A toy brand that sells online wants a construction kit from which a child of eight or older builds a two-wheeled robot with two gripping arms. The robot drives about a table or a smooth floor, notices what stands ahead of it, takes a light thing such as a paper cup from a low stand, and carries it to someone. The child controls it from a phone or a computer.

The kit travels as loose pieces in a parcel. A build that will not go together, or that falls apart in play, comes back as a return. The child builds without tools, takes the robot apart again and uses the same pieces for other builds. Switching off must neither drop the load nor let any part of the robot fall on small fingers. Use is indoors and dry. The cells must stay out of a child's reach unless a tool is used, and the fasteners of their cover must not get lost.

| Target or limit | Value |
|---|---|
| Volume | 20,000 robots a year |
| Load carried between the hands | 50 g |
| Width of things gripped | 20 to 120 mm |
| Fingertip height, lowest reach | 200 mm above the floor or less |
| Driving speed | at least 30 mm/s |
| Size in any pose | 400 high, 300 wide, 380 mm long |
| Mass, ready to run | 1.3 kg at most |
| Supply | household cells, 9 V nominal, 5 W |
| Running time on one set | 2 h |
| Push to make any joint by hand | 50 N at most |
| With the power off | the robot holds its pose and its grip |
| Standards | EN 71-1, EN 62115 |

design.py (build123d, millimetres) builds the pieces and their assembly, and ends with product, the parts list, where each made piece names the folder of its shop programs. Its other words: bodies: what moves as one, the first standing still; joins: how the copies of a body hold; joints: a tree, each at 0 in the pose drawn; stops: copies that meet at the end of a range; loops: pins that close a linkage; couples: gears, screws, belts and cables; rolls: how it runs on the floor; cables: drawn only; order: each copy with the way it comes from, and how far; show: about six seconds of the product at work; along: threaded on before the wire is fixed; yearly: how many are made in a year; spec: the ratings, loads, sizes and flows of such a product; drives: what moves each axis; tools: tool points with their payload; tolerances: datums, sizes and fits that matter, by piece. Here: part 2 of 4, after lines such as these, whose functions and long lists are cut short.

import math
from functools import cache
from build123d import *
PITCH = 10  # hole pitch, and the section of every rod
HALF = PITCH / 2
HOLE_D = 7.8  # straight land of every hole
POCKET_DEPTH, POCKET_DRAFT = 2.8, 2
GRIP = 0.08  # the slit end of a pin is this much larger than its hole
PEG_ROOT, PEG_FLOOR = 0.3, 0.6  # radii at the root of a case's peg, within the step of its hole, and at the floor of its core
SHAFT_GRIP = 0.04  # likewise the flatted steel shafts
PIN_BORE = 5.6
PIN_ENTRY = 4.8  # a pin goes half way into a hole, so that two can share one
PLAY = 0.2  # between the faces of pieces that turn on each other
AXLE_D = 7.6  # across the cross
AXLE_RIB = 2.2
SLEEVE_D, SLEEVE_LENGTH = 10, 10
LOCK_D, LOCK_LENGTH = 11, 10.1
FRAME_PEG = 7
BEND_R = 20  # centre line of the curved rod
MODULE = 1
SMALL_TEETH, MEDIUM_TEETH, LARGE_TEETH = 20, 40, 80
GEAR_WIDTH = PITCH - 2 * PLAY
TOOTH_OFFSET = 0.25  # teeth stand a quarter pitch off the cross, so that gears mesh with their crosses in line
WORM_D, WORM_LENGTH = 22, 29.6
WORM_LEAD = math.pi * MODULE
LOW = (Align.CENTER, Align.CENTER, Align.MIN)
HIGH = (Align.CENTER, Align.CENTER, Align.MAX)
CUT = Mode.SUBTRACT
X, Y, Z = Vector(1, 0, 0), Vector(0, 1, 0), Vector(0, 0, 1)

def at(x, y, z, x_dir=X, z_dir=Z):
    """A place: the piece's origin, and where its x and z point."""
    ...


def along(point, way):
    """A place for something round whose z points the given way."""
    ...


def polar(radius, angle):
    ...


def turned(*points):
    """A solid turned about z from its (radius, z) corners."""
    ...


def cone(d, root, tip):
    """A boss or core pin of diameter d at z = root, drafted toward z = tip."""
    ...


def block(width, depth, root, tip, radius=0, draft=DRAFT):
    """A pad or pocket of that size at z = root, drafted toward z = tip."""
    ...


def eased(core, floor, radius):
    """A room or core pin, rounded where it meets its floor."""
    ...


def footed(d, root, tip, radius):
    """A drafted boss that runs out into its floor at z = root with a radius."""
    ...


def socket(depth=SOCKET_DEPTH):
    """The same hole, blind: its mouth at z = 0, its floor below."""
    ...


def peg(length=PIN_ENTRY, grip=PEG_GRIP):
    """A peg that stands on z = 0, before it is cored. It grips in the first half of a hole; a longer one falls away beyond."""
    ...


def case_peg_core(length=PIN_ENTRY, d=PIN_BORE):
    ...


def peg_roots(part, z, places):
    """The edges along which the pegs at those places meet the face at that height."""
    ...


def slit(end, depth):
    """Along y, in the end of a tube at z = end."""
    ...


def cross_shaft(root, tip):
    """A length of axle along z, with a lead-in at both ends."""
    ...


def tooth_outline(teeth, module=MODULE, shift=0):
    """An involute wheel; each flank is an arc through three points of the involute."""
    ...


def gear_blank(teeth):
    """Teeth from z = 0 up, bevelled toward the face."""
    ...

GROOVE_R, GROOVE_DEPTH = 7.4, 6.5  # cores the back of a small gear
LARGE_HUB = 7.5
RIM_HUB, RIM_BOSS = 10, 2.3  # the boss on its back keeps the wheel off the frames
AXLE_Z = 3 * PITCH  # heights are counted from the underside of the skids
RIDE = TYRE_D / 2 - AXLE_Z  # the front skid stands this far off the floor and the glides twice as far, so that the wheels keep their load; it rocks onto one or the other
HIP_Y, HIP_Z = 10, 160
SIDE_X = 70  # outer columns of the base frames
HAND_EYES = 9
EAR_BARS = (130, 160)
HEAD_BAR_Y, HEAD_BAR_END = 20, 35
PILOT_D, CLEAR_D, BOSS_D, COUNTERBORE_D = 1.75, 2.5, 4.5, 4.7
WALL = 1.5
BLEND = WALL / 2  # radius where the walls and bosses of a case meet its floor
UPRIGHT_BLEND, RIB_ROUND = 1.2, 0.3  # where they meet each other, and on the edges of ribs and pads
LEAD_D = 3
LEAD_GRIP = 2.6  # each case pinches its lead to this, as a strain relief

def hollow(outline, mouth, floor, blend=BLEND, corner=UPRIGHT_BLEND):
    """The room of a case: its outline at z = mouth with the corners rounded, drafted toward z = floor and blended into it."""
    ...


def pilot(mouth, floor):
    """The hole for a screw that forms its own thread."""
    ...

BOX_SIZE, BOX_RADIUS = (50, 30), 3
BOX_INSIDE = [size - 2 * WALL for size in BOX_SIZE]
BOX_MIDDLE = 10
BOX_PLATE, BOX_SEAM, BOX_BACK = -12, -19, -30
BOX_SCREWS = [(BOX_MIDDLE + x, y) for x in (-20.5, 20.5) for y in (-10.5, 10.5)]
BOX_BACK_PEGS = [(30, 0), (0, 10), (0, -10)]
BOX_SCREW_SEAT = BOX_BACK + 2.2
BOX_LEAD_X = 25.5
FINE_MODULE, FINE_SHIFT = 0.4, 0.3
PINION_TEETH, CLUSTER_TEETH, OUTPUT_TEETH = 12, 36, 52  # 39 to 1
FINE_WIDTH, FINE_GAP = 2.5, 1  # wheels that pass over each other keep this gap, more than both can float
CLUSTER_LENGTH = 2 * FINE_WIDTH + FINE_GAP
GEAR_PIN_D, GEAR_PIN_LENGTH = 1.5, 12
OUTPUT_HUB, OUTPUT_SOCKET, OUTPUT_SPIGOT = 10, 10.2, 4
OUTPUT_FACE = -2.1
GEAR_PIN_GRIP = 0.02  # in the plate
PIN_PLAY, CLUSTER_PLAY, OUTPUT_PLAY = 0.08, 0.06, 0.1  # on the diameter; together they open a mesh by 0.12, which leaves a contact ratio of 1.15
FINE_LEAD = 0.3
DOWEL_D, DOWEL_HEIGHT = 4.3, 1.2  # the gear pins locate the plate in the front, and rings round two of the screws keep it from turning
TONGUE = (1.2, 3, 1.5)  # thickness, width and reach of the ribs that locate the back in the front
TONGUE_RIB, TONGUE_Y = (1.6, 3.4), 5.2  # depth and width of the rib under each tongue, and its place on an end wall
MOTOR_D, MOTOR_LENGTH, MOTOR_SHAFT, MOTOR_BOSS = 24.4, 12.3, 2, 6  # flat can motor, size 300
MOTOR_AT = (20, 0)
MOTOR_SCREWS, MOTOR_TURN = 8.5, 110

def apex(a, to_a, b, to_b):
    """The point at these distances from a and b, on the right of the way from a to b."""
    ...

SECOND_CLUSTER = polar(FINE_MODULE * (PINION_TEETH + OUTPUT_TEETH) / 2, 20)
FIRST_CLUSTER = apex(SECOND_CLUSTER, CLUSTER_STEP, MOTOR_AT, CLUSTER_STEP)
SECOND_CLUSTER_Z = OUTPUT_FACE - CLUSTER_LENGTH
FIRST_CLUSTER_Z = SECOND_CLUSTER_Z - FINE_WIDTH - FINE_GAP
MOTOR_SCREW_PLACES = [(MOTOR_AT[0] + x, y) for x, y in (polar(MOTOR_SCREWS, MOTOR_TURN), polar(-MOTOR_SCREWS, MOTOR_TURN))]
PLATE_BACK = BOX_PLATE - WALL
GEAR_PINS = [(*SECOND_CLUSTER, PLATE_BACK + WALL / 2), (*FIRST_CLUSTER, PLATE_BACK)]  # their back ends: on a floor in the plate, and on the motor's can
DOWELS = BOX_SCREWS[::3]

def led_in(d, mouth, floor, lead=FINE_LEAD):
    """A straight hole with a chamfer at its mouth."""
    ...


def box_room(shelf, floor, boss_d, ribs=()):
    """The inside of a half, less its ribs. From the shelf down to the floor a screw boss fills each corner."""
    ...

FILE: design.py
def make_box_plate():
    faces = (SECOND_CLUSTER_Z - PLAY, FIRST_CLUSTER_Z - PLAY)
    seats = [Pos(x, y) * cone(3.6, BOX_PLATE, face) for (x, y, _), face in zip(GEAR_PINS, faces)]
    bores = [led_in(OUTPUT_SPIGOT + OUTPUT_PLAY, BOX_PLATE, PLATE_BACK), *(Pos(x, y) * led_in(GEAR_PIN_D - GEAR_PIN_GRIP, face, z, 0.15) for (x, y, z), face in zip(GEAR_PINS, faces))]
    top = BOX_PLATE + DOWEL_HEIGHT
    dowel = turned((0, BOX_PLATE), (DOWEL_D / 2, BOX_PLATE), (DOWEL_D / 2, top - PLAY), (DOWEL_D / 2 - PLAY, top), (0, top))
    with BuildPart() as plate:
        with BuildSketch(Plane.XY.offset(PLATE_BACK)):
            with Locations((BOX_MIDDLE, 0)):
                RectangleRounded(BOX_SIZE[0] - 2 * WALL - 0.5, BOX_SIZE[1] - 2 * WALL - 0.5, 1.6)
        extrude(amount=WALL)
        add(seats)
        with Locations(*DOWELS):
            add(dowel)
        for places, d in (([MOTOR_AT], MOTOR_BOSS + 0.05), (MOTOR_SCREW_PLACES, 2.2), (BOX_SCREWS, CLEAR_D - 0.1)):
            with Locations(*[(x, y, BOX_PLATE) for x, y in places]):
                Cylinder(d / 2, 2 * WALL + 1, mode=CUT)
        add(bores, mode=CUT)
    return plate.part


def make_box_back():
    body, stud, core = block(*BOX_SIZE, BOX_SEAM, BOX_BACK, BOX_RADIUS), peg(), case_peg_core()
    shelf, (thick, wide, reach), (end, side) = BOX_SCREW_SEAT + WALL, TONGUE, (size / 2 for size in BOX_INSIDE)
    ribs = [at(BOX_MIDDLE + way * end, y, 0, X * way) for way in (1, -1) for y in (-TONGUE_Y, TONGUE_Y)] + [at(0, way * side, 0, Y * way) for way in (1, -1)]
    room, post = box_room(shelf, BOX_BACK + WALL, BOSS_D + 2.3, ribs), footed(BOSS_D + 0.3, shelf, PLATE_BACK, RIB_ROUND)
    bore = turned((0, BOX_BACK), (COUNTERBORE_D / 2, BOX_BACK), (COUNTERBORE_D / 2, BOX_SCREW_SEAT), (CLEAR_D / 2 + 0.1, BOX_SCREW_SEAT), (CLEAR_D / 2 - 0.08, PLATE_BACK), (0, PLATE_BACK))
    tongue = Pos(-0.1 - thick / 2, 0) * block(thick, wide, BOX_SEAM, BOX_SEAM + reach, draft=3)
    with BuildPart() as back:
        add(Pos(BOX_MIDDLE, 0) * body)
        add(room, mode=CUT)
        with Locations(*ribs):
            add(tongue)
        with Locations(*[along((x, y, BOX_BACK), -Z) for x, y in BOX_BACK_PEGS]):
            add(stud)
            add(core, mode=CUT)
        fillet(peg_roots(back, BOX_BACK, BOX_BACK_PEGS), PEG_ROOT)
        with Locations(*BOX_SCREWS):
            add(post)
            add(bore, mode=CUT)
        with Locations((BOX_LEAD_X, 0, BOX_SEAM)):
            Cylinder(LEAD_GRIP / 2, 2 * BOX_SIZE[1], rotation=(90, 0, 0), mode=CUT)
    return back.part


PINION_WIDTH, PINION_BORE = 3, 1.98


def make_motor_pinion():
    teeth = tooth_outline(PINION_TEETH, FINE_MODULE, FINE_SHIFT)
    with BuildPart() as pinion:
        extrude(teeth, PINION_WIDTH, dir=Z)
        Cylinder(PINION_BORE / 2, PITCH, mode=CUT)
    return pinion.part


def make_cluster_gear():
    wheel, pinion = tooth_outline(CLUSTER_TEETH, FINE_MODULE, -FINE_SHIFT), tooth_outline(PINION_TEETH, FINE_MODULE, FINE_SHIFT)
    bore = led_in(GEAR_PIN_D + CLUSTER_PLAY, 0, CLUSTER_LENGTH)
    with BuildPart() as cluster:
        extrude(wheel, FINE_WIDTH, dir=Z)
        extrude(pinion, CLUSTER_LENGTH, dir=Z)
        add(bore, mode=CUT)
    return cluster.part


OUTPUT_BACK = OUTPUT_FACE - FINE_WIDTH


def make_output_gear():
    wheel, r = tooth_outline(OUTPUT_TEETH, FINE_MODULE, -FINE_SHIFT), OUTPUT_HUB / 2
    spigot = OUTPUT_SPIGOT / 2
    hub = turned((0, -0.1), (r - PLAY, -0.1), (r, -0.1 - PLAY), (r, OUTPUT_BACK), (r - 0.15, BOX_PLATE + PLAY), (spigot, BOX_PLATE + PLAY),
                 (spigot, PLATE_BACK + FINE_LEAD), (spigot - FINE_LEAD, PLATE_BACK), (0, PLATE_BACK))
    with BuildPart() as gear:
        extrude(Pos(0, 0, OUTPUT_BACK) * wheel, OUTPUT_FACE - OUTPUT_BACK, dir=Z)
        add(hub)
        with BuildSketch():  # the socket narrows until it pinches the axle's end
            Rectangle(HOLE_D + 0.1, AXLE_RIB + 0.2)
            Rectangle(AXLE_RIB + 0.2, HOLE_D + 0.1)
        extrude(amount=-OUTPUT_SOCKET, taper=0.7, mode=CUT)
    return gear.part


def make_gear_pin():
    r = GEAR_PIN_D / 2
    return turned((0, 0), (r - 0.15, 0), (r, 0.15), (r, GEAR_PIN_LENGTH - 0.15), (r - 0.15, GEAR_PIN_LENGTH), (0, GEAR_PIN_LENGTH))


MOTOR_TABS, TAB_THICKNESS = 8, 0.4
FUSE = (3.2, 4.6, 1.2)


def make_wheel_motor():
    r = MOTOR_D / 2
    can = turned((MOTOR_SHAFT / 2 + 0.02, 1.2), (MOTOR_BOSS / 2, 1.2), (MOTOR_BOSS / 2, 0), (r - 0.7, 0), (r, -0.7), (r, 2.5 - MOTOR_LENGTH), (r - 0.5, 2.5 - MOTOR_LENGTH),
                 (r - 0.5, -MOTOR_LENGTH), (3, -MOTOR_LENGTH), (3, -MOTOR_LENGTH - 1.2), (0, -MOTOR_LENGTH - 1.2), (0, -2.2), (MOTOR_SHAFT / 2 + 0.02, -2.2))
    with BuildPart() as motor:
        add(can)
        with Locations((-MOTOR_TABS, 0, -MOTOR_LENGTH), (MOTOR_TABS, 0, -MOTOR_LENGTH)):
            Box(TAB_THICKNESS, 2.4, 2.5, align=HIGH)
        with Locations((-MOTOR_SCREWS, 0), (MOTOR_SCREWS, 0)):
            Cylinder(1, 6.4, mode=CUT)
    return motor.part


def make_motor_fuse():
    """One end is soldered to a motor's tab, the other takes the wire."""
    with BuildPart() as fuse:
        Box(*FUSE)
    return fuse.part


def make_wheel_motor_shaft():
    return turned((0, -2.1), (MOTOR_SHAFT / 2, -2.1), (MOTOR_SHAFT / 2, 7.8), (MOTOR_SHAFT / 2 - 0.2, 8), (0, 8))


# ---------------------------------------------------------------- grey motor: the output's axis is z, the front face z = 0
CASE_FLATS, CASE_CORNER, CASE_LENGTH = 24, 5, 44
CASE_PEGS = (-13, -33)
CASE_SHOULDER = PITCH + HALF
CASE_BORE = 21.4  # at its back
CAP_D, CAP_LENGTH, CAP_SPIGOT = 23, 10, 4.2
CAP_RIBS, CAP_RIB = 8, (2.4, 0.9)  # their width, and how far they stand out
BARB, BARB_WIDTH, BARB_FACE = 0.5, 4, 2.4  # depth of the catch, its width, and its place below the shoulder
GEARMOTOR_D, GEARMOTOR_LENGTH, GEARMOTOR_SCREWS = 20, 39, 7.5
GEARMOTOR_TABS = [(x, -6) for x in (-5, 5, -3, 3, -1, 1)]  # the motor, the encoder's supply, its two channels
ENCODER = (8, 4)  # diameter and length
D_SHAFT, D_FLAT, D_REACH, D_LAND = 3, 2.5, 11, 2.5  # the last: the length over which a hub is pressed on
HUB_GAP = 0.4  # from the case to the hub on its shaft
MOTOR_COLLAR, MOTOR_JOURNAL, MOTOR_AXLE = 1.4, 12.5, 73  # the motor axle's collar, where its round part ends, and where its cross
MOTOR_GEAR_Z = 2.6  # its teeth clear the heads of the motor's screws


def case_room():
    return turned((0, -WALL), (GEARMOTOR_D / 2 + 0.15, -WALL), (CASE_BORE / 2, -CASE_LENGTH), (0, -CASE_LENGTH))


def case_windows():  # take the cap's barbs
    with BuildPart() as windows:
        with Locations((0, 0, BARB_FACE - 0.1 - CASE_LENGTH)):
            Box(2 * CASE_FLATS, BARB_WIDTH + 0.4, CAP_SPIGOT - BARB_FACE + 0.3, align=LOW)
    return windows.part


def make_motor_case():
    side, flat = CASE_FLATS / 2, CASE_FLATS / 2 - CASE_CORNER
    room, windows = case_room(), case_windows()
    key = turned((0, side - 0.5), (2.2, side - 0.5), (2.2, side + 2.9), (4.5, side + 3.1), (4.5, side + 4.3), (0, side + 4.5))
    shoulder, stud, core = cone(PITCH - 0.4, side - 0.5, CASE_SHOULDER), peg(FRAME_PEG), cone(PIN_BORE, CASE_SHOULDER + FRAME_PEG, side + 0.2)
    half = [(0, -side - 0.15), (flat, -side), (side, -flat), (side, flat), (flat, side)]
    with BuildPart() as case:
        with BuildSketch():
            Polygon(*half, *[(-x, -y) for x, y in half], align=None)
        extrude(amount=-CASE_LENGTH)
        with Locations(*[along((0, 0, z), Y) for z in CASE_PEGS]):
            add(key)
        with Locations(*[along((0, 0, z), -X) for z in CASE_PEGS]):
            add([shoulder, Pos(0, 0, CASE_SHOULDER) * stud])
            add(core, mode=CUT)
        add([room, windows], mode=CUT)
        Cylinder(3.6, 4, mode=CUT)
        with Locations((GEARMOTOR_SCREWS, 0), (-GEARMOTOR_SCREWS, 0)):
            Cylinder(1.1, 4, mode=CUT)
    return case.part


def make_motor_cap():
    """A clear dome on z = 0, with a spigot below whose two barbs snap into the case. The lead leaves by a notch at +x."""
    r, spigot, catch = CAP_D / 2, CASE_BORE / 2 - 0.1, CASE_BORE / 2 + BARB
    skin = [(r, 0), (r - 0.3, CAP_LENGTH - 5), (r - 1.4, CAP_LENGTH - 2), (r - 3.5, CAP_LENGTH)]
    dome = turned((spigot - 1.1, -CAP_SPIGOT), (spigot - 0.1, -CAP_SPIGOT), (spigot, 0), *skin,
                  (0, CAP_LENGTH), (0, CAP_LENGTH - WALL), (r - 4.1, CAP_LENGTH - WALL), (r - 2.7, CAP_LENGTH - 2.9), (spigot - 1.3, CAP_LENGTH - 5.4))
    crown = turned(*[(x + CAP_RIB[1], z) for x, z in skin[:3]], (r - 3.3, CAP_LENGTH - 0.3), *[(x - 0.5, z) for x, z in skin[2::-1]])
    blade = block(PITCH, CAP_RIB[0], 0, CAP_LENGTH)
    with BuildPart() as ribs:
        with PolarLocations(r, CAP_RIBS, 180 / CAP_RIBS):
            add(blade)
        add(crown, mode=Mode.INTERSECT)
    bead = turned((spigot - 0.5, -CAP_SPIGOT), (spigot - 0.05, -CAP_SPIGOT), (catch, -BARB_FACE - 0.3), (catch, -BARB_FACE), (spigot - 0.5, -BARB_FACE))
    notch = block(8, LEAD_D + 1.2, -CAP_SPIGOT, LEAD_GRIP, draft=4)
    with BuildPart() as cap:
        add(bead)
        Box(BARB_WIDTH, 2 * CAP_D, PITCH, mode=Mode.INTERSECT)
        add([dome, ribs.part])
        add(Pos(r, 0) * notch, mode=CUT)
    return cap.part


def make_gear_motor():
    r = GEARMOTOR_D / 2
    can = turned((D_SHAFT / 2 + 0.02, 1.4), (3.5, 1.4), (3.5, 0), (r, 0), (r, -17), (r - 0.2, -17), (r - 0.2, -GEARMOTOR_LENGTH + 1), (r - 1.5, -GEARMOTOR_LENGTH + 1),
                 (r - 1.5, -GEARMOTOR_LENGTH), (0, -GEARMOTOR_LENGTH), (0, -4), (D_SHAFT / 2 + 0.02, -4))
    with BuildPart() as motor:
        add(can)
        with Locations((GEARMOTOR_SCREWS, 0), (-GEARMOTOR_SCREWS, 0)):
            Cylinder(1, 7, mode=CUT)
        with Locations((0, 0, -GEARMOTOR_LENGTH)):
            Cylinder(ENCODER[0] / 2, ENCODER[1], align=HIGH)
            with Locations(*GEARMOTOR_TABS):
                Box(1.2, TAB_THICKNESS, 2.5, align=HIGH)
    return motor.part


def d_shaft(d, thickness, root, flat_from, tip):
    with BuildPart() as shaft:
        with Locations((0, 0, root)):
            Cylinder(d / 2, tip - root, align=LOW)
        with Locations((thickness, 0, flat_from)):
            Box(d, d, tip - flat_from, align=LOW, mode=CUT)
    return shaft.part


def make_gear_motor_shaft():
    return d_shaft(D_SHAFT, D_FLAT, -3.9, WALL + 0.2, WALL + D_REACH)


def d_bore(face):
    """Takes the shaft of a servo whose face is at that height: the flat drives along all of it, and its last part is pressed on."""
    mouth, floor = face + HUB_GAP, face + D_REACH + 0.1
    land = floor - D_LAND
    easy, tight = d_shaft(D_SHAFT + 0.01, D_FLAT + 0.01, mouth, mouth, land), d_shaft(D_SHAFT - SHAFT_GRIP, D_FLAT - SHAFT_GRIP, land, land, floor)
    with BuildPart() as bore:
        with Locations((0, 0, mouth)):
            Cone(D_SHAFT / 2 + FINE_LEAD, D_FLAT - D_SHAFT / 2 - 0.1, 0.9, align=LOW)
        add([easy, tight])
    return bore.part


def make_motor_axle():
    """The hip worm's axle. Its round end runs in a rod of the torso, so that the servo's shaft takes torque alone; its collar lies between that rod and the servo."""
    shaft, bore = cross_shaft(MOTOR_JOURNAL - 1, MOTOR_AXLE), d_bore(0)
    with BuildPart() as axle:
        with Locations((0, 0, HUB_GAP)):
            Cylinder(AXLE_D / 2, MOTOR_JOURNAL - HUB_GAP, align=LOW)
            Cylinder(SLEEVE_D / 2, MOTOR_COLLAR, align=LOW)
        add(shaft)
        add(bore, mode=CUT)
    return axle.part


def make_motor_gear():
    """A small gear that sits on the arm servo's shaft."""
    blank, bore, hub = gear_blank(SMALL_TEETH), d_bore(-MOTOR_GEAR_Z), cone(AXLE_D, GROOVE_DEPTH, HUB_GAP - MOTOR_GEAR_Z)
    groove = turned((0, 0), (GROOVE_R, 0), (GROOVE_R - 0.3, GROOVE_DEPTH), (0, GROOVE_DEPTH))
    with BuildPart() as gear:
        add(blank)
        add(groove, mode=CUT)
        add(hub)
        add(bore, mode=CUT)
    return gear.part


# ---------------------------------------------------------------- controller: y is up, z forward from the front shell's rim
CONTROLLER_SIZE, CONTROLLER_RADIUS = (70.8, 100.8), 3
FACE_Z, BAND_Z, COVER_Z = 18, 20, -20
BAND_WIDTH = 32
BAND_ROOM = (23, 80, -1.5)  # width, height and middle of the hollow behind it
CORNER_HOLES = [(x, y) for x in (-30, 30) for y in (-45, -35, 35, 45)]
BAND_HOLES = [(x, 45) for x in (-10, 0, 10)]
SIDE_HOLES, SIDE_HOLE_Z = (-35, -25, -5, 25, 35), 5
SIDE_POCKET, SIDE_POCKET_Z = (5.6, 7.6), 13.2
CASE_SOCKET = 5.4
SIDE_PAD = CASE_SOCKET + 1  # depth, at the rim, of the pad behind each hole in the side
FRONT_BLENDS = (0.6, 0.95)  # radii at the front's floor and up its walls, as large as the gaps between pads and posts allow
DEEP_SOCKET = 9  # the holes of the face that stand over a hole in the side
FACE_SOCKETS = [(x, y, DEEP_SOCKET if abs(y) == 35 or abs(x) < 30 else CASE_SOCKET) for x, y in CORNER_HOLES + BAND_HOLES]
LAMPS, LAMP_D = [(-10, 35), (10, 35)], 5
BEZEL_D = 17
DIAL_R, DIAL_ARC, ENGRAVING = 11, 150, 0.3  # the line over the knob, between its two dots
PORTS = [(x, y) for x in (-19, 19) for y in (25, 10, -5, -20)]  # four motors, then four sensors
PORT_D = 9
PORT_COLLAR = (13.4, 10.6, 1)  # outside, inside and height
GRILLE, GRILLE_PITCH = (0, 20), 3.4
GRILLE_HOLES = [(GRILLE_PITCH * (k - (4 - abs(tier)) / 2), GRILLE_PITCH * tier) for tier in range(-2, 3) for k in range(5 - abs(tier))]
KNOB_AT, SWITCH_AT, USB_X = (0, -35), (-21, -40), 15
BOARD_SIZE, BOARD_RADIUS, BOARD_MIDDLE, BOARD_Z, BOARD_THICKNESS = (54, 88), 2, -3.5, 5.5, 1.6
BOARD_TOP = BOARD_Z + BOARD_THICKNESS
USB_WINDOW, USB_Z = (11.2, 9), BOARD_TOP + 1.3  # takes the 10.6 x 8.5 grip of a USB Micro-B plug
BOARD_SCREWS = [(x, y) for x in (-20, 20) for y in (36, -30)]
TRAY_SCREWS, COVER_SCREWS = [(31.3, -15), (-31.3, 10)], [(-32, -15), (32, 10)]
COVER_PEGS = [(x, y) for x in (-20, 20) for y in (-35, 35)]
COVER_PEG_PLAY = 0.2  # on the diameter of two diagonal ones; the other two grip, and a child can push the controller on
COVER_SEAT, COVER_SCREW = COVER_Z + 3, 20
NUT_FLATS, NUT_HEIGHT = 4, 1.2  # DIN 562 M2, trapped in front of the tray
KEEPER_D, KEEPER_THICKNESS = 4, 0.5  # keeps each screw in the cover
KEEPER_Z = -WALL - 0.8
COVER_WAIST, COVER_STEP = 69.2, -21  # below the step the cover is this narrow, and passes between the hip gears
COVER_STEP_LAP = 2.5  # inside, the step lies this much higher: in the post on one side, and under the head of the tray's screw on the other
FRONT_POST, COVER_POST = 6.1, 5.8  # across the screw posts of front and cover, at the rim
COVER_SLIT = 4  # depth of the slit in each of its pegs
SUPPLY_SLOT, SUPPLY_SLOT_SIZE = (10, -46), (7, 5.4)  # passes the cells' plug
# Under the board: place, pitch of the pins, and width, length and height. JST PH and Molex PicoBlade, two ways, side entry
CELL_SOCKET, CELL_WAYS, CELL_SOCKET_SIZE = (-10, -45.3), 2, (5.9, 7.6, 4.8)
SPEAKER_SOCKET, SPEAKER_WAYS, SPEAKER_SOCKET_SIZE = (4.5, 20), 1.25, (4.3, 5.5, 3.5)
SOCKET_BACK, SOCKET_WALL, PLUG_GRIP_LENGTH = 1.3, 0.6, 2  # behind the pins; round the plug; of the plug outside
SPEAKER_D, SPEAKER_Z = 20, 17.5
HOLDER_SIZE, CELL_PITCH = (57, 91, 15.4), 14.8
CELL_D, CELL_LENGTH, CELL_BAY = 14.3, 50.3, 14.6  # IEC LR6
CELL_Z = -WALL - 1.1 - CELL_D / 2


def make_controller_front():
    width, height = CONTROLLER_SIZE
    body, inside = block(width, height, 0, FACE_Z, CONTROLLER_RADIUS), block(width - 1, height - 1, 0, FACE_Z - 0.5, CONTROLLER_RADIUS)
    ceiling = FACE_Z - WALL
    with BuildSketch() as outline:  # the walls thicken into a pad behind each of their holes, and a post for each screw
        RectangleRounded(width - 2 * WALL, height - 2 * WALL, CONTROLLER_RADIUS - WALL)
        with Locations(*[(x * width / 2, y) for x in (-1, 1) for y in SIDE_HOLES], *[Pos(x, height / 2) * Rot(0, 0, 90) for x, _ in BAND_HOLES]):
            Rectangle(2 * SIDE_PAD, PITCH, mode=CUT)
        with Locations(*TRAY_SCREWS, *COVER_SCREWS):
            Rectangle(FRONT_POST, FRONT_POST, mode=CUT)
    room, band = hollow(outline.sketch, 0, ceiling, *FRONT_BLENDS), block(BAND_WIDTH, height - 0.8, FACE_Z - 1, BAND_Z)
    band_room = Pos(0, BAND_ROOM[2]) * eased(block(*BAND_ROOM[:2], ceiling - 0.1, BAND_Z - WALL, UPRIGHT_BLEND), BAND_Z - WALL, BLEND)
    scallop, corner = cone(PORT_D + 4, BAND_Z, FACE_Z), cone(PITCH + 0.16, FACE_Z - 1, BAND_Z)
    wells = [Pos(x, y) * footed(PITCH + 0.2, ceiling, BAND_Z - depth - 1.2, BLEND) for x, y, depth in FACE_SOCKETS]
    face_holes, blind = [Pos(x, y, BAND_Z) * socket(depth) for x, y, depth in FACE_SOCKETS], socket(CASE_SOCKET)
    side_core = eased(block(*SIDE_POCKET, 0, -CASE_SOCKET, draft=2), -CASE_SOCKET, FRONT_BLENDS[0])
    board_boss = footed(BOSS_D + 0.4, ceiling, BOARD_TOP, BLEND)
    board_pilot, case_pilot = pilot(BOARD_TOP, FACE_Z - WALL), pilot(0, FACE_Z - 3)
    screw_room = cone(CLEAR_D + 0.7, 0, FACE_Z - 3)
    lamp_well, lamp_hole = cone(HOLE_D, BAND_Z, BAND_Z - 3.5), cone(LAMP_D + 0.5, BAND_Z - 3, 12)
    window = block(*USB_WINDOW, 0, -WALL - 0.7, draft=2)
    bezel = turned((KNOB_HUB / 2 + 1.5, BAND_Z), (KNOB_HUB / 2 + 2, BAND_Z + 0.6), (BEZEL_D / 2 - 0.5, BAND_Z + 0.6), (BEZEL_D / 2, BAND_Z))
    collar = turned((PORT_COLLAR[1] / 2, FACE_Z), (PORT_COLLAR[0] / 2, FACE_Z), *[(d / 2, FACE_Z + PORT_COLLAR[2]) for d in (PORT_COLLAR[0] - 0.2, PORT_COLLAR[1] + 0.1)])
    pairs, web = [(x, y - math.copysign(HALF, y)) for x, y in CORNER_HOLES if abs(y) == 45], block(PITCH - 0.4, PITCH, FACE_Z - 1, BAND_Z)
    lever_slot = (SLIDE_SWITCH_LEVER_Y + 1, SLIDE_SWITCH_LEVER_X + SLIDE_SWITCH_TRAVEL + 1)
    switch_frame = block(*(size + 2.4 for size in lever_slot), FACE_Z, FACE_Z + 0.6)
    with BuildPart() as front:
        add(wells)
        add(inside, mode=Mode.INTERSECT)
        add([body - room, band, Pos(*KNOB_AT) * bezel])
        add(band_room, mode=CUT)
        with Locations(*PORTS):
            add(scallop, mode=CUT)
            add(collar)
        with Locations(*CORNER_HOLES):
            add(corner)
        with Locations(*pairs):
            add(web)
        with BuildSketch(Plane.XY.offset(BAND_Z)):
            with Locations(*pairs):
                with PolarLocations(0, 2):
                    Polygon((1.9, 0), (3.8, -1.2), (3.8, 1.2), align=None)
        extrude(amount=FACE_Z - BAND_Z + PLAY, taper=POCKET_DRAFT, mode=CUT)
        add(Pos(*SWITCH_AT) * switch_frame)
        with BuildSketch(Plane.XY.offset(BAND_Z)):
            with Locations(KNOB_AT):
                SlotArc(CenterArc((0, 0), DIAL_R, 90 - DIAL_ARC / 2, DIAL_ARC, mode=Mode.PRIVATE), 0.6)
                with GridLocations(2 * DIAL_R, 0, 2, 1):
                    Circle(1.1)
        extrude(amount=-ENGRAVING, mode=CUT)
        with Locations(*[(x, y, BAND_Z - 1) for x, y in LAMPS]):
            Cone(HALF - 0.15, HALF, 4, align=HIGH)
        with Locations((*GRILLE, SPEAKER_Z)):  # the speaker's seat
            Cylinder(SPEAKER_D / 2 + 0.2, BAND_Z - SPEAKER_Z - 1, align=LOW)
            Cylinder(SPEAKER_D / 2 - 1.6, BAND_Z - SPEAKER_Z - WALL, align=LOW, mode=CUT)
        with Locations(*BOARD_SCREWS):
            add(board_boss)
            add(board_pilot, mode=CUT)
        with Locations(*TRAY_SCREWS):
            add(case_pilot, mode=CUT)
        with Locations(*COVER_SCREWS):
            add(screw_room, mode=CUT)
        with BuildSketch():
            with Locations(*COVER_SCREWS):
                Rectangle(NUT_FLATS + 0.2, NUT_FLATS + 0.2)
        extrude(amount=NUT_HEIGHT + 0.2, mode=CUT)
        add(face_holes, mode=CUT)
        with Locations(*[along((x * width / 2, y, SIDE_HOLE_Z), X * x) for x in (-1, 1) for y in SIDE_HOLES], *[along((x, height / 2, SIDE_HOLE_Z), Y) for x, _ in BAND_HOLES]):
            add(blind, mode=CUT)
        with Locations(*[at(x * width / 2, y, SIDE_POCKET_Z, Z, X * x) for x in (-1, 1) for y in SIDE_HOLES[1:4]]):
            add(side_core, mode=CUT)
        with Locations(*LAMPS):
            add([lamp_well, lamp_hole], mode=CUT)
        with BuildSketch(Plane.XY.offset(FACE_Z - WALL - 0.05)):
            with Locations(*PORTS):
                Circle(PORT_D / 2 + 0.2)
            with Locations(SWITCH_AT):
                Rectangle(*lever_slot)
        extrude(amount=WALL + 0.7, mode=CUT)
        with BuildSketch(Plane.XY.offset(BAND_Z - WALL)):
            with Locations(GRILLE):
                with Locations(*GRILLE_HOLES):
                    Circle(0.75)
            with Locations(KNOB_AT):
                Circle(KNOB_HUB / 2 + 0.3)
        extrude(amount=WALL, mode=CUT)
        add(at(USB_X, -height / 2, USB_Z, X, -Y) * window, mode=CUT)
    return front.part


def make_controller_tray():
    with BuildPart() as tray:
        with BuildSketch():
            RectangleRounded(*CONTROLLER_SIZE, CONTROLLER_RADIUS)
            with Locations(*TRAY_SCREWS, *COVER_SCREWS):
                Circle(CLEAR_D / 2, mode=CUT)
            with Locations(SUPPLY_SLOT):
                RectangleRounded(*SUPPLY_SLOT_SIZE, 0.6, mode=CUT)
        extrude(amount=-WALL)
    return tray.part


def cover_solid(less):
    """The cover's wide upper part and its narrow lower one; less: how far inside the skin."""
    width, top = CONTROLLER_SIZE[0], CONTROLLER_SIZE[1] / 2
    parts = [Pos(0, (low + high) / 2) * block(across - 2 * less, high - low - 2 * less, -WALL, COVER_Z + less, CONTROLLER_RADIUS - less)
             for across, low, high in ((width, COVER_STEP, top), (COVER_WAIST, -top, COVER_STEP + PITCH))]
    with BuildPart() as body:
        add(parts)
    return body.part


def make_cell_cover():
    body, stud, loose, core, cut = cover_solid(0), peg(), peg(grip=-COVER_PEG_PLAY), case_peg_core(), slit(PIN_ENTRY, COVER_SLIT)
    keeper = KEEPER_D / 2 + 0.1
    bore = turned((0, COVER_Z), (2.2, COVER_Z), (2.14, COVER_SEAT), (CLEAR_D / 2 + 0.1, COVER_SEAT), (CLEAR_D / 2 - 0.08, KEEPER_Z - 0.1), (keeper, KEEPER_Z - 0.1), (keeper, -WALL), (0, -WALL))
    width, top = CONTROLLER_SIZE[0], CONTROLLER_SIZE[1] / 2
    with BuildSketch() as inside:
        for across, low, high in ((width, COVER_STEP + COVER_STEP_LAP, top), (COVER_WAIST, -top, 0)):
            with Locations((0, (low + high) / 2)):
                RectangleRounded(across - 2 * WALL, high - low - 2 * WALL, CONTROLLER_RADIUS - WALL)
        with Locations(*COVER_SCREWS):
            Circle(COVER_POST / 2, mode=CUT)
    room, pegs = hollow(inside.sketch, -WALL, COVER_Z + WALL), [along((x, y, COVER_Z), -Z) for x, y in COVER_PEGS]
    with BuildPart() as cover:
        add(body)
        add(room, mode=CUT)
        with Locations(*COVER_SCREWS):
            add(bore, mode=CUT)
        with Locations(*pegs[::3]):
            add(stud)
        with Locations(*pegs[1:3]):
            add(loose)
        fillet(peg_roots(cover, COVER_Z, COVER_PEGS), PEG_ROOT)
        with Locations(*pegs):
            add([core, cut], mode=CUT)
    return cover.part


def make_controller_board():
    with BuildPart() as board:
        with BuildSketch():
            with Locations((0, BOARD_MIDDLE)):
                RectangleRounded(*BOARD_SIZE, BOARD_RADIUS)
            with Locations(*BOARD_SCREWS):
                Circle(CLEAR_D / 2, mode=CUT)
            with Locations(KNOB_AT):
                with GridLocations(2 * POT_LUGS, 0, 2, 1):
                    Circle(POT_LUG_HOLE / 2, mode=CUT)
            with Locations(SWITCH_AT):
                with Locations(*[(y, x) for x, y in SLIDE_SWITCH_PINS]):
                    Circle(SWITCH_HOLE / 2, mode=CUT)
        extrude(amount=BOARD_THICKNESS)
    return board.part


CELL_ROWS = [CELL_PITCH * (k - 2.5) for k in range(6)]


def make_cell_holder():
    with BuildPart() as holder:
        Box(*HOLDER_SIZE, align=HIGH)
        with Locations(*[(0, y, CELL_Z + WALL) for y in CELL_ROWS]):
            Cylinder(CELL_BAY / 2, CELL_LENGTH, rotation=(0, 90, 0), mode=CUT)
        with Locations((0, 0, CELL_Z + WALL)):
            Box(CELL_LENGTH, 5 * CELL_PITCH + CELL_BAY, PITCH, align=HIGH, mode=CUT)
    return holder.part


def make_cell():
    r = CELL_D / 2
    return turned((0, 0), (r - 0.4, 0), (r, 0.5), (r, 48.6), (r - 0.4, 49.1), (2.55, 49.1), (2.55, CELL_LENGTH), (0, CELL_LENGTH))


KNOB_HUB, KNOB_TIP = 9, 31
POT_BODY, POT_SHAFT, POT_FLAT, POT_TIP = 6.8, 6, 4.5, 12.5
POT_PINS, POT_LUGS = 7, 4.4  # from its axis
POT_LUG_HOLE = 2  # in the board


def make_knob():
    """Its hub stands in the face on the potentiometer's shaft; the grip is a length of cross axle."""
    root, base = BOARD_TOP + POT_BODY + 0.6, BAND_Z + 0.8
    grip, bore = cross_shaft(base - 1, KNOB_TIP), d_shaft(POT_SHAFT - GRIP, POT_FLAT - GRIP, root, root, BOARD_TOP + POT_TIP + 0.1)
    with BuildPart() as knob:
        with Locations((0, 0, root)):
            Cylinder(KNOB_HUB / 2, base - root, align=LOW)
        add(grip)
        add(bore, mode=CUT)
    return knob.part


def make_potentiometer():
    with BuildPart() as pot:
        Box(9.8, 11, POT_BODY, align=LOW)
        with Locations((0, 0, 2)):
            Cylinder(POT_SHAFT / 2 + 0.02, POT_BODY, align=LOW, mode=CUT)
    return pot.part


def make_potentiometer_shaft():
    return d_shaft(POT_SHAFT, POT_FLAT, 2.05, POT_BODY + 0.4, POT_TIP)


SWITCH_HOLE = 1.6
SLIDE_SWITCH_L = 12.7  # body length along the travel
SLIDE_SWITCH_W = 6.9  # body width
SLIDE_SWITCH_H = 8  # body height, along the lever
SLIDE_SWITCH_TURN = 0  # 0: lever up from the board, 90: lever level with the board
SLIDE_SWITCH_MID = 4.0  # height of the body's middle above the board
SLIDE_SWITCH_LEVER = 4  # how far the lever stands out
SLIDE_SWITCH_LEVER_X = 4  # lever size along the travel
SLIDE_SWITCH_LEVER_Y = 3  # lever size across
SLIDE_SWITCH_TRAVEL = 4  # travel from one position to the next
SLIDE_SWITCH_WAYS = 2  # positions
SLIDE_SWITCH_PINS = [[-4.7, 0], [0, 0], [4.7, 0]]  # pins' places on the board, x and y
SLIDE_SWITCH_PEGS = []  # x of the frame's solder legs, if it has them
SLIDE_SWITCH_PIN = 1.2  # pin width


def make_slide_switch_body():
    run = SLIDE_SWITCH_TRAVEL * (SLIDE_SWITCH_WAYS - 1)
    with BuildPart() as body:
        with Locations(Location((0, 0, SLIDE_SWITCH_MID), (SLIDE_SWITCH_TURN, 0, 0))):
            Box(SLIDE_SWITCH_L - 0.4, SLIDE_SWITCH_W - 0.4, SLIDE_SWITCH_H)  # base
            with Locations((0, 0, 0.4)):
                Box(SLIDE_SWITCH_L, SLIDE_SWITCH_W, SLIDE_SWITCH_H - 0.8)  # steel frame folded round it
            with Locations((0, 0, SLIDE_SWITCH_H / 2)):
                Box(SLIDE_SWITCH_LEVER_X + run + 0.2, SLIDE_SWITCH_LEVER_Y + 0.2, 2, mode=Mode.SUBTRACT)
        with Locations(*[(x, y, -1.2) for x, y in SLIDE_SWITCH_PINS]):
            Box(SLIDE_SWITCH_PIN, 0.4, 4)
        for x in SLIDE_SWITCH_PEGS:
            with Locations((x, 0, -1)):
                Box(0.3, 1.1, 4)
    return body.part


def make_slide_switch_lever():
    with BuildPart() as lever:
        with Locations(Location((-SLIDE_SWITCH_TRAVEL * (SLIDE_SWITCH_WAYS - 1) / 2, 0, SLIDE_SWITCH_MID), (SLIDE_SWITCH_TURN, 0, 0))):
            with Locations((0, 0, SLIDE_SWITCH_H / 2 - 0.95)):
                Box(SLIDE_SWITCH_LEVER_X, SLIDE_SWITCH_LEVER_Y, SLIDE_SWITCH_LEVER + 0.95, align=(Align.CENTER, Align.CENTER, Align.MIN))
    return lever.part


PORT_TOP = FACE_Z - 0.5 - BOARD_TOP
PLUG_NOSE, PLUG_LENGTH = (6.6, 6), 20
CONTACT_D, CONTACT_PITCH = 0.7, 2.5
MOTOR_CONTACTS = [polar(2, angle) for angle in (0, 180, 60, 120, 240, 300)]  # the motor, the encoder's supply, its two channels
SENSOR_CONTACTS = [(x * CONTACT_PITCH / 2, y * CONTACT_PITCH / 2) for x, y in ((1, 1), (1, -1), (-1, -1), (-1, 1))]
# One wide key or two narrow ones, by their angles and width: neither plug enters the other's port
MOTOR_KEYS, SENSOR_KEYS, PORT_KEY_DEPTH = ([90], 2), ([30, 150], 1.1), 0.7


def keyways(keys, more=0):
    angles, width = keys
    with BuildSketch() as outline:
        with Locations(*[Rot(0, 0, angle) * Pos(PLUG_NOSE[0] / 2, 0) for angle in angles]):
            Rectangle(2 * PORT_KEY_DEPTH + more, width + more)
    return outline.sketch


def port(contacts, keys):
    """A round socket that stands on the board."""
    ribs, floor = keyways(keys), PORT_TOP - PLUG_NOSE[1]
    with BuildPart() as body:
        Cylinder(PORT_D / 2, PORT_TOP, align=LOW)
        with BuildSketch(Plane.XY.offset(floor)):
            Circle(PLUG_NOSE[0] / 2)
            add(ribs, mode=CUT)
        extrude(amount=PLUG_NOSE[1], mode=CUT)
        with Locations(*[(x, y, floor) for x, y in contacts]):
            Cylinder(CONTACT_D / 2, PLUG_NOSE[1] - 1, align=LOW)
    return body.part


def plug(contacts, keys):
    r, grooves = (PLUG_NOSE[0] + GRIP) / 2, keyways(keys, 0.15)
    outline = turned((0, 0.2 - PLUG_NOSE[1]), (r - 0.3, 0.2 - PLUG_NOSE[1]), (r, 0.5 - PLUG_NOSE[1]), (r, 0), (PORT_D / 2, 0), (PORT_D / 2, 0.7), (5.1, 0.7),
                     (4.5, PLUG_LENGTH - 0.6), (3.9, PLUG_LENGTH), (0, PLUG_LENGTH))
    with BuildPart() as body:
        add(outline)
        extrude(grooves, PLUG_NOSE[1], dir=-Z, mode=CUT)
        with Locations(*contacts):
            Cylinder(CONTACT_D / 2, PLUG_NOSE[1], align=HIGH, mode=CUT)
    return body.part


def make_motor_port():
    return port(MOTOR_CONTACTS, MOTOR_KEYS)


def make_sensor_port():
    return port(SENSOR_CONTACTS, SENSOR_KEYS)


def make_motor_plug():
    return plug(MOTOR_CONTACTS, MOTOR_KEYS)


def make_sensor_plug():
    return plug(SENSOR_CONTACTS, SENSOR_KEYS)


def keyed_room(size, more):
    """The inside of a flat socket, with the slot in its roof that lets the plug in one way round."""
    width, length, height = size
    with BuildPart() as room:
        with BuildSketch(Plane.XZ.offset(SOCKET_BACK - length)):
            with Locations((0, height / 2)):
                Rectangle(width - 2 * SOCKET_WALL + more, height - 2 * SOCKET_WALL + more)
            with Locations((0, height - SOCKET_WALL)):
                Rectangle(width / 3 - 2 * more, 2 * SOCKET_WALL)
        extrude(amount=length - 2 * SOCKET_BACK)
    return room.part


def flat_socket(size):
    """It lies on z = 0 with its pins on the x axis, and opens toward +y."""
    room = keyed_room(size, 0)
    with BuildPart() as body:
        with Locations((0, size[1] / 2 - SOCKET_BACK)):
            Box(*size, align=LOW)
        add(room, mode=CUT)
    return body.part


def flat_plug(size):
    (width, length, height), nose = size, keyed_room(size, SHAFT_GRIP)
    with BuildPart() as body:
        with Locations((0, length - SOCKET_BACK + PLUG_GRIP_LENGTH / 2, (height + SOCKET_WALL / 2) / 2)):
            Box(width, PLUG_GRIP_LENGTH, height - SOCKET_WALL / 2)
        add(nose)
    return body.part


def make_cell_socket():
    return flat_socket(CELL_SOCKET_SIZE)


def make_cell_plug():
    return flat_plug(CELL_SOCKET_SIZE)


def make_speaker_socket():
    return flat_socket(SPEAKER_SOCKET_SIZE)


def make_speaker_plug():
    return flat_plug(SPEAKER_SOCKET_SIZE)


def make_lamp():
    """A lamp on its spacer."""
    r, top = LAMP_D / 2, BAND_Z - 0.3 - BOARD_TOP
    with BuildPart() as lamp:
        Cylinder(r, top, align=LOW)
        fillet(lamp.edges().sort_by(Axis.Z)[-1], r - 0.1)
        with Locations((0, 0, top - 8.6)):
            Cylinder(r + 0.4, 1, align=LOW)
    return lamp.part


def make_speaker():
    r = SPEAKER_D / 2
    return turned((0, -1.2), (r - 1.6, -0.4), (r - 1.6, 0), (r, 0), (r, -1), (7.3, -2.5), (5, -2.5), (5, -4), (0, -4))


# ---------------------------------------------------------------- ultrasonic head: y is up, z forward from the lid's back
EYE_X, EYE_FRONT = 13, 39
EYE_ROWS = [(14.6, WALL), (14.2, 24), (13.8, 33), (13.4, 37), (12.2, EYE_FRONT)]  # radius, z
EYE_FUNNEL = [(9.8, EYE_FRONT), (6.5, 34)]
SONAR_SIZE, SONAR_Z = (41, 17), 18.8
TRANSDUCER_D, TRANSDUCER_LENGTH = 16, 12
SONAR_SCREWS = [(0, -5.5), (0, 5.5)]
SONAR_PEGS = [(-20, 0), (20, 0)]
SONAR_LEAD_X, SONAR_NOTCH = -10, WALL + LEAD_GRIP
KEEL, RIDGE = 14.4, 16
BEAK_CORE_Y = -9.8
BEAK = [(33, -1, -13.6, 6.7), (EYE_FRONT - 1, -3.5, -13.4, 6.4), (EYE_FRONT + 11, -9.6, -11, 0.7)]  # z, top, bottom, half width

def eye_solid(less):
    """Both barrels and the waist between them, with a ridge above and a keel below; less: how far inside the skin."""
    rows = [(r - less, z - (less if z > 35 else 0)) for r, z in EYE_ROWS]
    barrel = turned((0, WALL), *rows, (0, rows[-1][1]))
    with BuildPart() as body:
        for z, top, bottom, half in ((WALL, RIDGE, KEEL, 7.5), (34 - less, 8, KEEL - 0.7, 6.8), (EYE_FRONT - less, 5, 9, 6)):
            with BuildSketch(Plane.XY.offset(z)):
                Polygon((less - half, less - bottom), (half - less, less - bottom), (half - less, top - less), (less - half, top - less), align=None)
        loft(ruled=True)
        with PolarLocations(EYE_X, 2):
            add(barrel)
    return body.part


def make_sensor_shell():
    outer, room = eye_solid(0), eye_solid(WALL)
    (mouth, front), (throat, back) = EYE_FUNNEL
    board_face = SONAR_Z + BOARD_THICKNESS
    funnel = turned((0, board_face + TRANSDUCER_LENGTH), (throat + 1, board_face + TRANSDUCER_LENGTH), (mouth + 1.2, front - 1), (0, front - 1))
    opening = turned((0, front), (mouth, front), (throat, back), (throat - 0.1, back - 3), (0, back - 3))
    notch = block(LEAD_D + 0.6, 8, WALL, SONAR_NOTCH, draft=3)
    boss, screw_hole, beak_core = cone(BOSS_D + 0.6, EYE_FRONT, board_face), pilot(board_face, board_face + 11), cone(4, 31, EYE_FRONT + 1)
    within = eye_solid(WALL / 2)
    with BuildPart() as bosses:
        with Locations(*SONAR_SCREWS):
            add(boss)
            add(screw_hole, mode=CUT)
        add(within, mode=Mode.INTERSECT)
    with BuildPart() as head:
        for z, top, bottom, half in BEAK:
            with BuildSketch(Plane.XY.offset(z)):
                Polygon((-half, bottom), (half, bottom), (0, top), align=None)
        loft(ruled=True)
        add(outer)
        add(room, mode=CUT)
        add(Pos(0, BEAK_CORE_Y) * beak_core, mode=CUT)
        with PolarLocations(EYE_X, 2):
            add(funnel)
            add(opening, mode=CUT)
        add(bosses.part)
        add(Pos(SONAR_LEAD_X, -KEEL) * notch, mode=CUT)
    return head.part


def make_sensor_lid():
    stud, core = peg(FRAME_PEG), case_peg_core(FRAME_PEG)
    post, through = footed(7.8, WALL, SONAR_Z, BLEND), cone(CLEAR_D, SONAR_Z - WALL, SONAR_Z)
    well = eased(cone(COUNTERBORE_D + 0.7, 0, SONAR_Z - WALL), SONAR_Z - WALL, PEG_ROOT)
    with BuildPart() as lid:
        with BuildSketch():
            with Locations((EYE_X, 0), (-EYE_X, 0)):
                Circle(EYE_ROWS[0][0])
            with Locations((0, (RIDGE - KEEL) / 2)):
                Rectangle(15, RIDGE + KEEL)
        extrude(amount=WALL)
        with Locations(*SONAR_SCREWS):
            add(post)
            add([well, through], mode=CUT)
        with Locations(*[along((x, y, 0), -Z) for x, y in SONAR_PEGS]):
            add(stud)
            add(core, mode=CUT)
        fillet(peg_roots(lid, 0, SONAR_PEGS), PEG_ROOT)
    return lid.part


def make_sonar_module():
    with BuildPart() as module:
        with BuildSketch():
            RectangleRounded(*SONAR_SIZE, 3)
            with Locations(*SONAR_SCREWS):
                Circle(CLEAR_D / 2, mode=CUT)
        extrude(amount=BOARD_THICKNESS)
        with Locations((EYE_X, 0, BOARD_THICKNESS), (-EYE_X, 0, BOARD_THICKNESS)):
            Cylinder(TRANSDUCER_D / 2, TRANSDUCER_LENGTH - 0.1, align=LOW)
    return module.part


# ---------------------------------------------------------------- where everything stands
SIDES = (1, -1)  # left, then right: copies 1 and 2
HIP_LEAN = 2
HIP_RANGE = (0, 30)
BASE = Pos(0, 0, RIDE)
TORSO = BASE * Pos(0, HIP_Y, HIP_Z) * Rot(HIP_LEAN, 0, 0)  # origin on the hip axis
FRAME_X, FRAME_Y = 50, 20  # middles of the base's four square frames
INNER_X = 20  # the base's inner rods; the torso's dual frames and shoulder rods
WORM_X, WORM_Z = 40, AXLE_Z + 2 * PITCH
WHEEL_X = SIDE_X + HALF + PLAY + RIM_BOSS
FRONT_SKID, GLIDE_Y = -55, 85
UPRIGHT_X = 30  # the torso's long frames
GEAR_X = UPRIGHT_X + HALF + 0.3
PINION_Z = MODULE * (SMALL_TEETH + LARGE_TEETH) / 2
MEDIUM_STEP = MODULE * (SMALL_TEETH + MEDIUM_TEETH) / 2
HIP_WORM_Z, HIP_MOTOR_Y = PINION_Z - MEDIUM_STEP, 67
HIP_BEARINGS = (0, 60)  # the worm's axle runs in a rod at each
HIP_STOP = (20, 20)  # the hole of the right hip gear whose pin meets the torso's frame at full lean
DECK_Z = 100
POST_Y, ARM_MOTOR_Y = 100, 103
CRANK_Y, CRANK_ANGLE, CRANK_LENGTH = 70, 30, 70
CRANK_RANGE = (10, 41)
ARM_STOP_X = 60  # a pin in the deck meets each link when the arms are wide open
LINK_PIVOT, LINK_LENGTH, ARM_SPAN = (40, 20), 60, 60
LINK_Z, ARM_Z, CRANK_Z = (DECK_Z + k * (PITCH + PLAY) for k in (1, 2, 3))
ARM_END, HANGER_Y, HAND_TILT = -75, -20, 12
HEAD_Y, HEAD_Z, CREST_Z = 10, 150, 180
CONTROLLER = TORSO * at(0, -45, 55, X, -Y)
SENSOR = TORSO * at(0, HEAD_Y - HALF, HEAD_Z, X, -Y)
BOXES = [BASE * at(side * WORM_X, FRAME_Y + HALF, WORM_Z, X * side, -Y) for side in SIDES]
MOTORS = [TORSO * at(0, HIP_MOTOR_Y, HIP_WORM_Z, X, -Y), TORSO * at(0, ARM_MOTOR_Y, DECK_Z - MEDIUM_STEP, X, Y)]


def spot(place, x=0, y=0, z=0):
    return (place * Pos(x, y, z)).position


def way_of(place, way):
    return spot(place, *way) - place.position


def listed(vector):
    return [round(v, 4) for v in vector]


def base(*arguments):
    return BASE * at(*arguments)


def torso(*arguments):
    return TORSO * at(*arguments)


def meshed(fixed, fixed_teeth, place, teeth):
    """The place of a gear, turned until its teeth fall into those of the fixed one."""
    there, back = (fixed.inverse() * place).position, (place.inverse() * fixed).position
    pitches = sum(math.atan2(way.Y, way.X) / math.tau * count - TOOTH_OFFSET for way, count in ((there, fixed_teeth), (back, teeth)))
    return place * Rot(0, 0, (pitches - 0.5) % 1 * 360 / teeth)


def worm_on(gear, teeth, point, way):
    """The place of a worm, turned until its groove takes the gear's tooth."""
    local, axis = (gear.inverse() * Pos(point)).position, way_of(gear.inverse(), way)
    radial = Vector(local.X, local.Y) - axis * local.dot(axis)
    tooth = (TOOTH_OFFSET - math.atan2(radial.Y, radial.X) / math.tau * teeth) * Z.cross(radial.normalized()).dot(axis)
    return Location(Plane(point, -way_of(gear, radial), way)) * Rot(0, 0, 360 * (local.dot(axis) / WORM_LEAD - tooth))


def facing_back(place, distance):
    """The twin of a gear on the same axle, that far behind it and turned over."""
    return place * Pos(0, 0, -distance) * Rot(180, 0, 0)


UP, BACK = way_of(TORSO, Z), way_of(TORSO, Y)

# wheels and their gear trains
WHEEL_GEARS = [base(side * (WORM_X - GEAR_WIDTH / 2), 0, AXLE_Z, Y, X * side) for side in SIDES]
WHEEL_WORMS = [worm_on(gear, SMALL_TEETH, spot(BASE, side * WORM_X, 0, WORM_Z), -Y) for side, gear in zip(SIDES, WHEEL_GEARS)]
OUTPUTS = [worm * Pos(0, 0, -FRAME_Y - HALF) for worm in WHEEL_WORMS]
SECONDS = [meshed(output, OUTPUT_TEETH, box * Pos(*SECOND_CLUSTER, SECOND_CLUSTER_Z), PINION_TEETH) for box, output in zip(BOXES, OUTPUTS)]
FIRSTS = [meshed(second, CLUSTER_TEETH, box * Pos(*FIRST_CLUSTER, FIRST_CLUSTER_Z), PINION_TEETH) for box, second in zip(BOXES, SECONDS)]
PINIONS = [meshed(first, CLUSTER_TEETH, box * Pos(*MOTOR_AT, BOX_PLATE), PINION_TEETH) for box, first in zip(BOXES, FIRSTS)]
CANS = [box * Pos(*MOTOR_AT, PLATE_BACK) * Rot(0, 0, MOTOR_TURN) for box in BOXES]

# the hip: the large gears stand still with the legs, and the pinions roll round them
HIP_GEAR = base(GEAR_X, HIP_Y, HIP_Z, Y, X)
HIP_GEARS = [HIP_GEAR, facing_back(HIP_GEAR, 2 * GEAR_X)]
HIP_CAP = HIP_GEAR * Pos(0, 0, LARGE_HUB)
HIP_PINION = meshed(HIP_GEAR, LARGE_TEETH, torso(GEAR_X, 0, PINION_Z, Y, X), SMALL_TEETH)
MIDDLE_PINION = HIP_PINION * Pos(0, 0, -GEAR_X - GEAR_WIDTH / 2)
IDLER = meshed(MIDDLE_PINION, SMALL_TEETH, torso(-GEAR_WIDTH / 2, MEDIUM_STEP, PINION_Z, Y, X), MEDIUM_TEETH)
HIP_WORM = worm_on(IDLER, MEDIUM_TEETH, spot(TORSO, 0, MEDIUM_STEP, HIP_WORM_Z), -BACK)
HIP_OUTPUT = HIP_WORM * Pos(0, 0, MEDIUM_STEP - HIP_MOTOR_Y)

# the arms: crank, arm and link are a four-bar on each side
CRANK_REACH = polar(CRANK_LENGTH, -CRANK_ANGLE)
ELBOW = (INNER_X + CRANK_REACH[0], CRANK_Y + CRANK_REACH[1])
WRIST = apex(LINK_PIVOT, LINK_LENGTH, ELBOW, ARM_SPAN)
CRANKS = [torso(side * INNER_X, CRANK_Y, CRANK_Z, (side * CRANK_REACH[0], CRANK_REACH[1], 0)) for side in SIDES]
LINKS = [torso(side * LINK_PIVOT[0], LINK_PIVOT[1], LINK_Z, (side * (WRIST[0] - LINK_PIVOT[0]), WRIST[1] - LINK_PIVOT[1], 0)) for side in SIDES]
ARMS = [torso(side * WRIST[0], WRIST[1], ARM_Z, (ELBOW[1] - WRIST[1], side * (WRIST[0] - ELBOW[0]), 0)) for side in SIDES]
HANDS = [arm * Pos(0, ARM_END, 0) * Rot(0, -side * HAND_TILT, 0) * at(0, 0, -HAND_EYES, -Y, X * side) for side, arm in zip(SIDES, ARMS)]
CRANK_GEARS = [crank * Pos(0, 0, DECK_Z - CRANK_Z - GEAR_WIDTH / 2) for crank in CRANKS]
ARM_WORM = worm_on(CRANK_GEARS[0], SMALL_TEETH, spot(TORSO, 0, CRANK_Y, DECK_Z), BACK)
REAR_GEAR = ARM_WORM * Pos(0, 0, ARM_MOTOR_Y + MOTOR_GEAR_Z - CRANK_Y)
ARM_PINION = meshed(REAR_GEAR, MEDIUM_TEETH, MOTORS[1] * Pos(0, 0, MOTOR_GEAR_Z), SMALL_TEETH)
CAPS = [motor * Pos(0, 0, -CASE_LENGTH) * Rot(180, 0, 0) * Rot(0, 0, turn) for motor, turn in zip(MOTORS, (90, -90))]
GEAR_MOTORS = [motor * Pos(0, 0, -WALL) * Rot(0, 0, turn) for motor, turn in zip(MOTORS, (0, 180))]
MOTOR_OUTPUTS = [HIP_OUTPUT, ARM_PINION * Pos(0, 0, -MOTOR_GEAR_Z)]

# each motor's fuse lies against its first tab
CAN_FUSE = (MOTOR_TABS - (TAB_THICKNESS + FUSE[0]) / 2, 1.1, -MOTOR_LENGTH - FUSE[2] / 2)
SERVO_FUSE = (GEARMOTOR_TABS[0][0], GEARMOTOR_TABS[0][1] + (TAB_THICKNESS + FUSE[1]) / 2, -GEARMOTOR_LENGTH - FUSE[0] / 2)
UNDER_BOARD = [CONTROLLER * at(*CELL_SOCKET, BOARD_Z, -X, -Z), CONTROLLER * at(*SPEAKER_SOCKET, BOARD_Z, Y, -Z)]


def screws(place, points, z, flip=False):
    return [place * Pos(x, y, z) * Rot(180 * flip, 0, 0) for x, y in points]


def beside(gear, *places):
    """Sleeves on a gear's axle: place 1 is against its face, 2 the next one out, -1 against its back."""
    return [gear * Pos(0, 0, GEAR_WIDTH + (k - 0.5) * SLEEVE_LENGTH if k > 0 else (k + 0.5) * SLEEVE_LENGTH) for k in places]


def on_board(points, turn=0):
    return [CONTROLLER * Pos(x, y, BOARD_TOP) * Rot(0, 0, turn) for x, y in points]


PLACES = {
    "Square frame": [base(side * FRAME_X, y, z, Z, Y) for y, z in ((-FRAME_Y, AXLE_Z), (FRAME_Y, AXLE_Z + PITCH)) for side in SIDES] + [torso(0, HEAD_Y, HEAD_Z, Z, Y)],
    "Long frame": [torso(side * UPRIGHT_X, 20, 20, Z, X) for side in SIDES] + [torso(0, 0, DECK_Z)],
    "Dual frame": [torso(side * INNER_X, 40, 0, Y, X) for side in SIDES],
    "Rod 11": [base(0, FRAME_Y, 70), base(0, -30, 10, X, Y), torso(-INNER_X, 50, DECK_Z - MEDIUM_STEP, Y, X)],  # the last carries the arm motor
    "Grey rod 9": [base(0, 60, 60, X, Y)],
    # under the head; then a tie from the arm servo's rod to a rear post, and the inner bearings of the hip's pinion and idler
    "Rod 5": [torso(0, HEAD_Y, 120), torso(-UPRIGHT_X, POST_Y, DECK_Z - PITCH, Z, X), *(torso(side * INNER_X, 20, PINION_Z, Y, X) for side in SIDES)],
    "Grey rod 3": [torso(side * UPRIGHT_X, MEDIUM_STEP, PINION_Z, Z, X) for side in SIDES],
    "Rounded rod 7": [*(link * Pos(LINK_LENGTH / 2, 0) for link in LINKS), base(0, FRONT_SKID, HALF), torso(0, -20, 110, X, Y)],
    "Rounded rod 3": [torso(0, -30, 130, X, Y), torso(-CONTROLLER_SIZE[0] / 2 - HALF, -50, 80, (0, *polar(1, 25)), X)],
    "Dual rod 15": [*(arm * at(0, 0, 0, Y, X) for arm in ARMS), base(0, 30, 20, X, Y)],  # the last ties the base together
    "Dual rod 11": [torso(side * INNER_X, 40, z, Y, X) for z in (DECK_Z - PITCH, DECK_Z + PITCH) for side in SIDES],
    "Dual rod 9": [base(side * INNER_X, 20, AXLE_Z, Y) for side in SIDES],
    "Dual rod 7": [torso(0, -20, DECK_Z - PITCH, X, Y), *(torso(0, HEAD_BAR_Y, z, X, Y) for z in EAR_BARS)],
    "Dual rod 3": [*(base(side * SIDE_X, 0, z, Y, X) for z in (AXLE_Z, AXLE_Z + PITCH) for side in SIDES), *(torso(0, y, HIP_WORM_Z, X, Y) for y in HIP_BEARINGS),
                   torso(0, POST_Y, DECK_Z, X, Y), torso(0, -10, 130, Y)],
    "Grey dual rod 3": [*(arm * at(0, HANGER_Y, -2 * PITCH, Z, X) for arm in ARMS), *(base(side * (WORM_X - PITCH), 0, AXLE_Z, Y, X * side) for side in SIDES)],  # the last two take the worms' thrust
    "Cross rod": [base(0, -30, AXLE_Z), torso(0, 50, DECK_Z, X, Y)],
    "Rear post": [torso(side * INNER_X, POST_Y, DECK_Z + HALF, Z, X) for side in SIDES],
    "Crest post": [torso(side * PITCH, HEAD_BAR_Y, CREST_Z - HALF, Z, Y) for side in SIDES],
    "Crank": [crank * Pos(3 * PITCH, 0) for crank in CRANKS],
    "Forearm rod": [arm * at(side * PITCH, HANGER_Y - 2 * PITCH, -2 * PITCH, -Y) for side, arm in zip(SIDES, ARMS)],
    "Curved rod": [base(side * INNER_X, y - way * BEND_R, PITCH, (0, way, 1), X * way) for y, way in ((FRONT_SKID, -1), (GLIDE_Y, 1)) for side in SIDES],
    "Glide": [base(side * INNER_X, GLIDE_Y, PITCH) for side in SIDES],
    "Converter": [torso(side * (UPRIGHT_X + HALF), MEDIUM_STEP + HALF, PINION_Z + dz, Y, X * side) for dz in (PITCH, -PITCH) for side in SIDES],
    "Left leg": [BASE],
    "Right leg": [BASE],
    "Short axle": [*(gear * Pos(0, 0, 15.5) for gear in WHEEL_GEARS), *WHEEL_WORMS, *(crank * Pos(0, 0, -20) for crank in CRANKS),
                   IDLER * Pos(0, 0, GEAR_WIDTH / 2), ARM_WORM * Pos(0, 0, 11)],
    "Long axle": [HIP_GEAR * Pos(0, 0, -GEAR_X), HIP_PINION * Pos(0, 0, -GEAR_X)],
    "Sleeve": [*(place for gear in WHEEL_GEARS for place in beside(gear, 1, 2)), *beside(IDLER, 1, -1), *beside(MIDDLE_PINION, 1, -1),
               *(HIP_WORM * Pos(0, 0, way * (WORM_LENGTH + SLEEVE_LENGTH) / 2) for way in (1, -1))],
    "Axle lock": [ARM_WORM * Pos(0, 0, (WORM_LENGTH + LOCK_LENGTH) / 2)],
    "Small gear": [*WHEEL_GEARS, HIP_PINION, facing_back(HIP_PINION, 2 * GEAR_X), HIP_CAP, facing_back(HIP_CAP, 2 * (GEAR_X + LARGE_HUB)), *CRANK_GEARS, MIDDLE_PINION],
    "Medium gear": [IDLER, REAR_GEAR],
    "Large gear": HIP_GEARS,
    "Worm": [*WHEEL_WORMS, HIP_WORM, ARM_WORM],
    "Rim": [base(side * WHEEL_X, 0, AXLE_Z, Y, X * side) for side in SIDES],
    "Tyre": [base(side * WHEEL_X, 0, AXLE_Z, Y, X * side) for side in SIDES],
    "Hand": HANDS,
    "Crest": [torso(0, HEAD_BAR_Y + way * HALF, CREST_Z, Y * way) for way in (-1, 1)],
    "Left ear": [torso(0, 0, 0, Y, X)],
    "Right ear": [torso(0, 0, 0, Y, X)],
    "Left guard": [ARMS[0] * at(0, 0, 0, Z, X)],
    "Right guard": [ARMS[1] * at(0, 0, 0, Z, X)],
    "Wing": [crank * at(45, 0, HALF, Y * side) for side, crank in zip(SIDES, CRANKS)],
    "Motor box front": BOXES,
    "Motor box plate": BOXES,
    "Motor box back": BOXES,
    "Output gear": OUTPUTS,
    "Cluster gear": SECONDS + FIRSTS,
    "Motor pinion": PINIONS,
    "Gear pin": [box * Pos(*point) for point in GEAR_PINS for box in BOXES],
    "Wheel motor": CANS,
    "Wheel motor shaft": CANS,
    "Motor case": MOTORS,
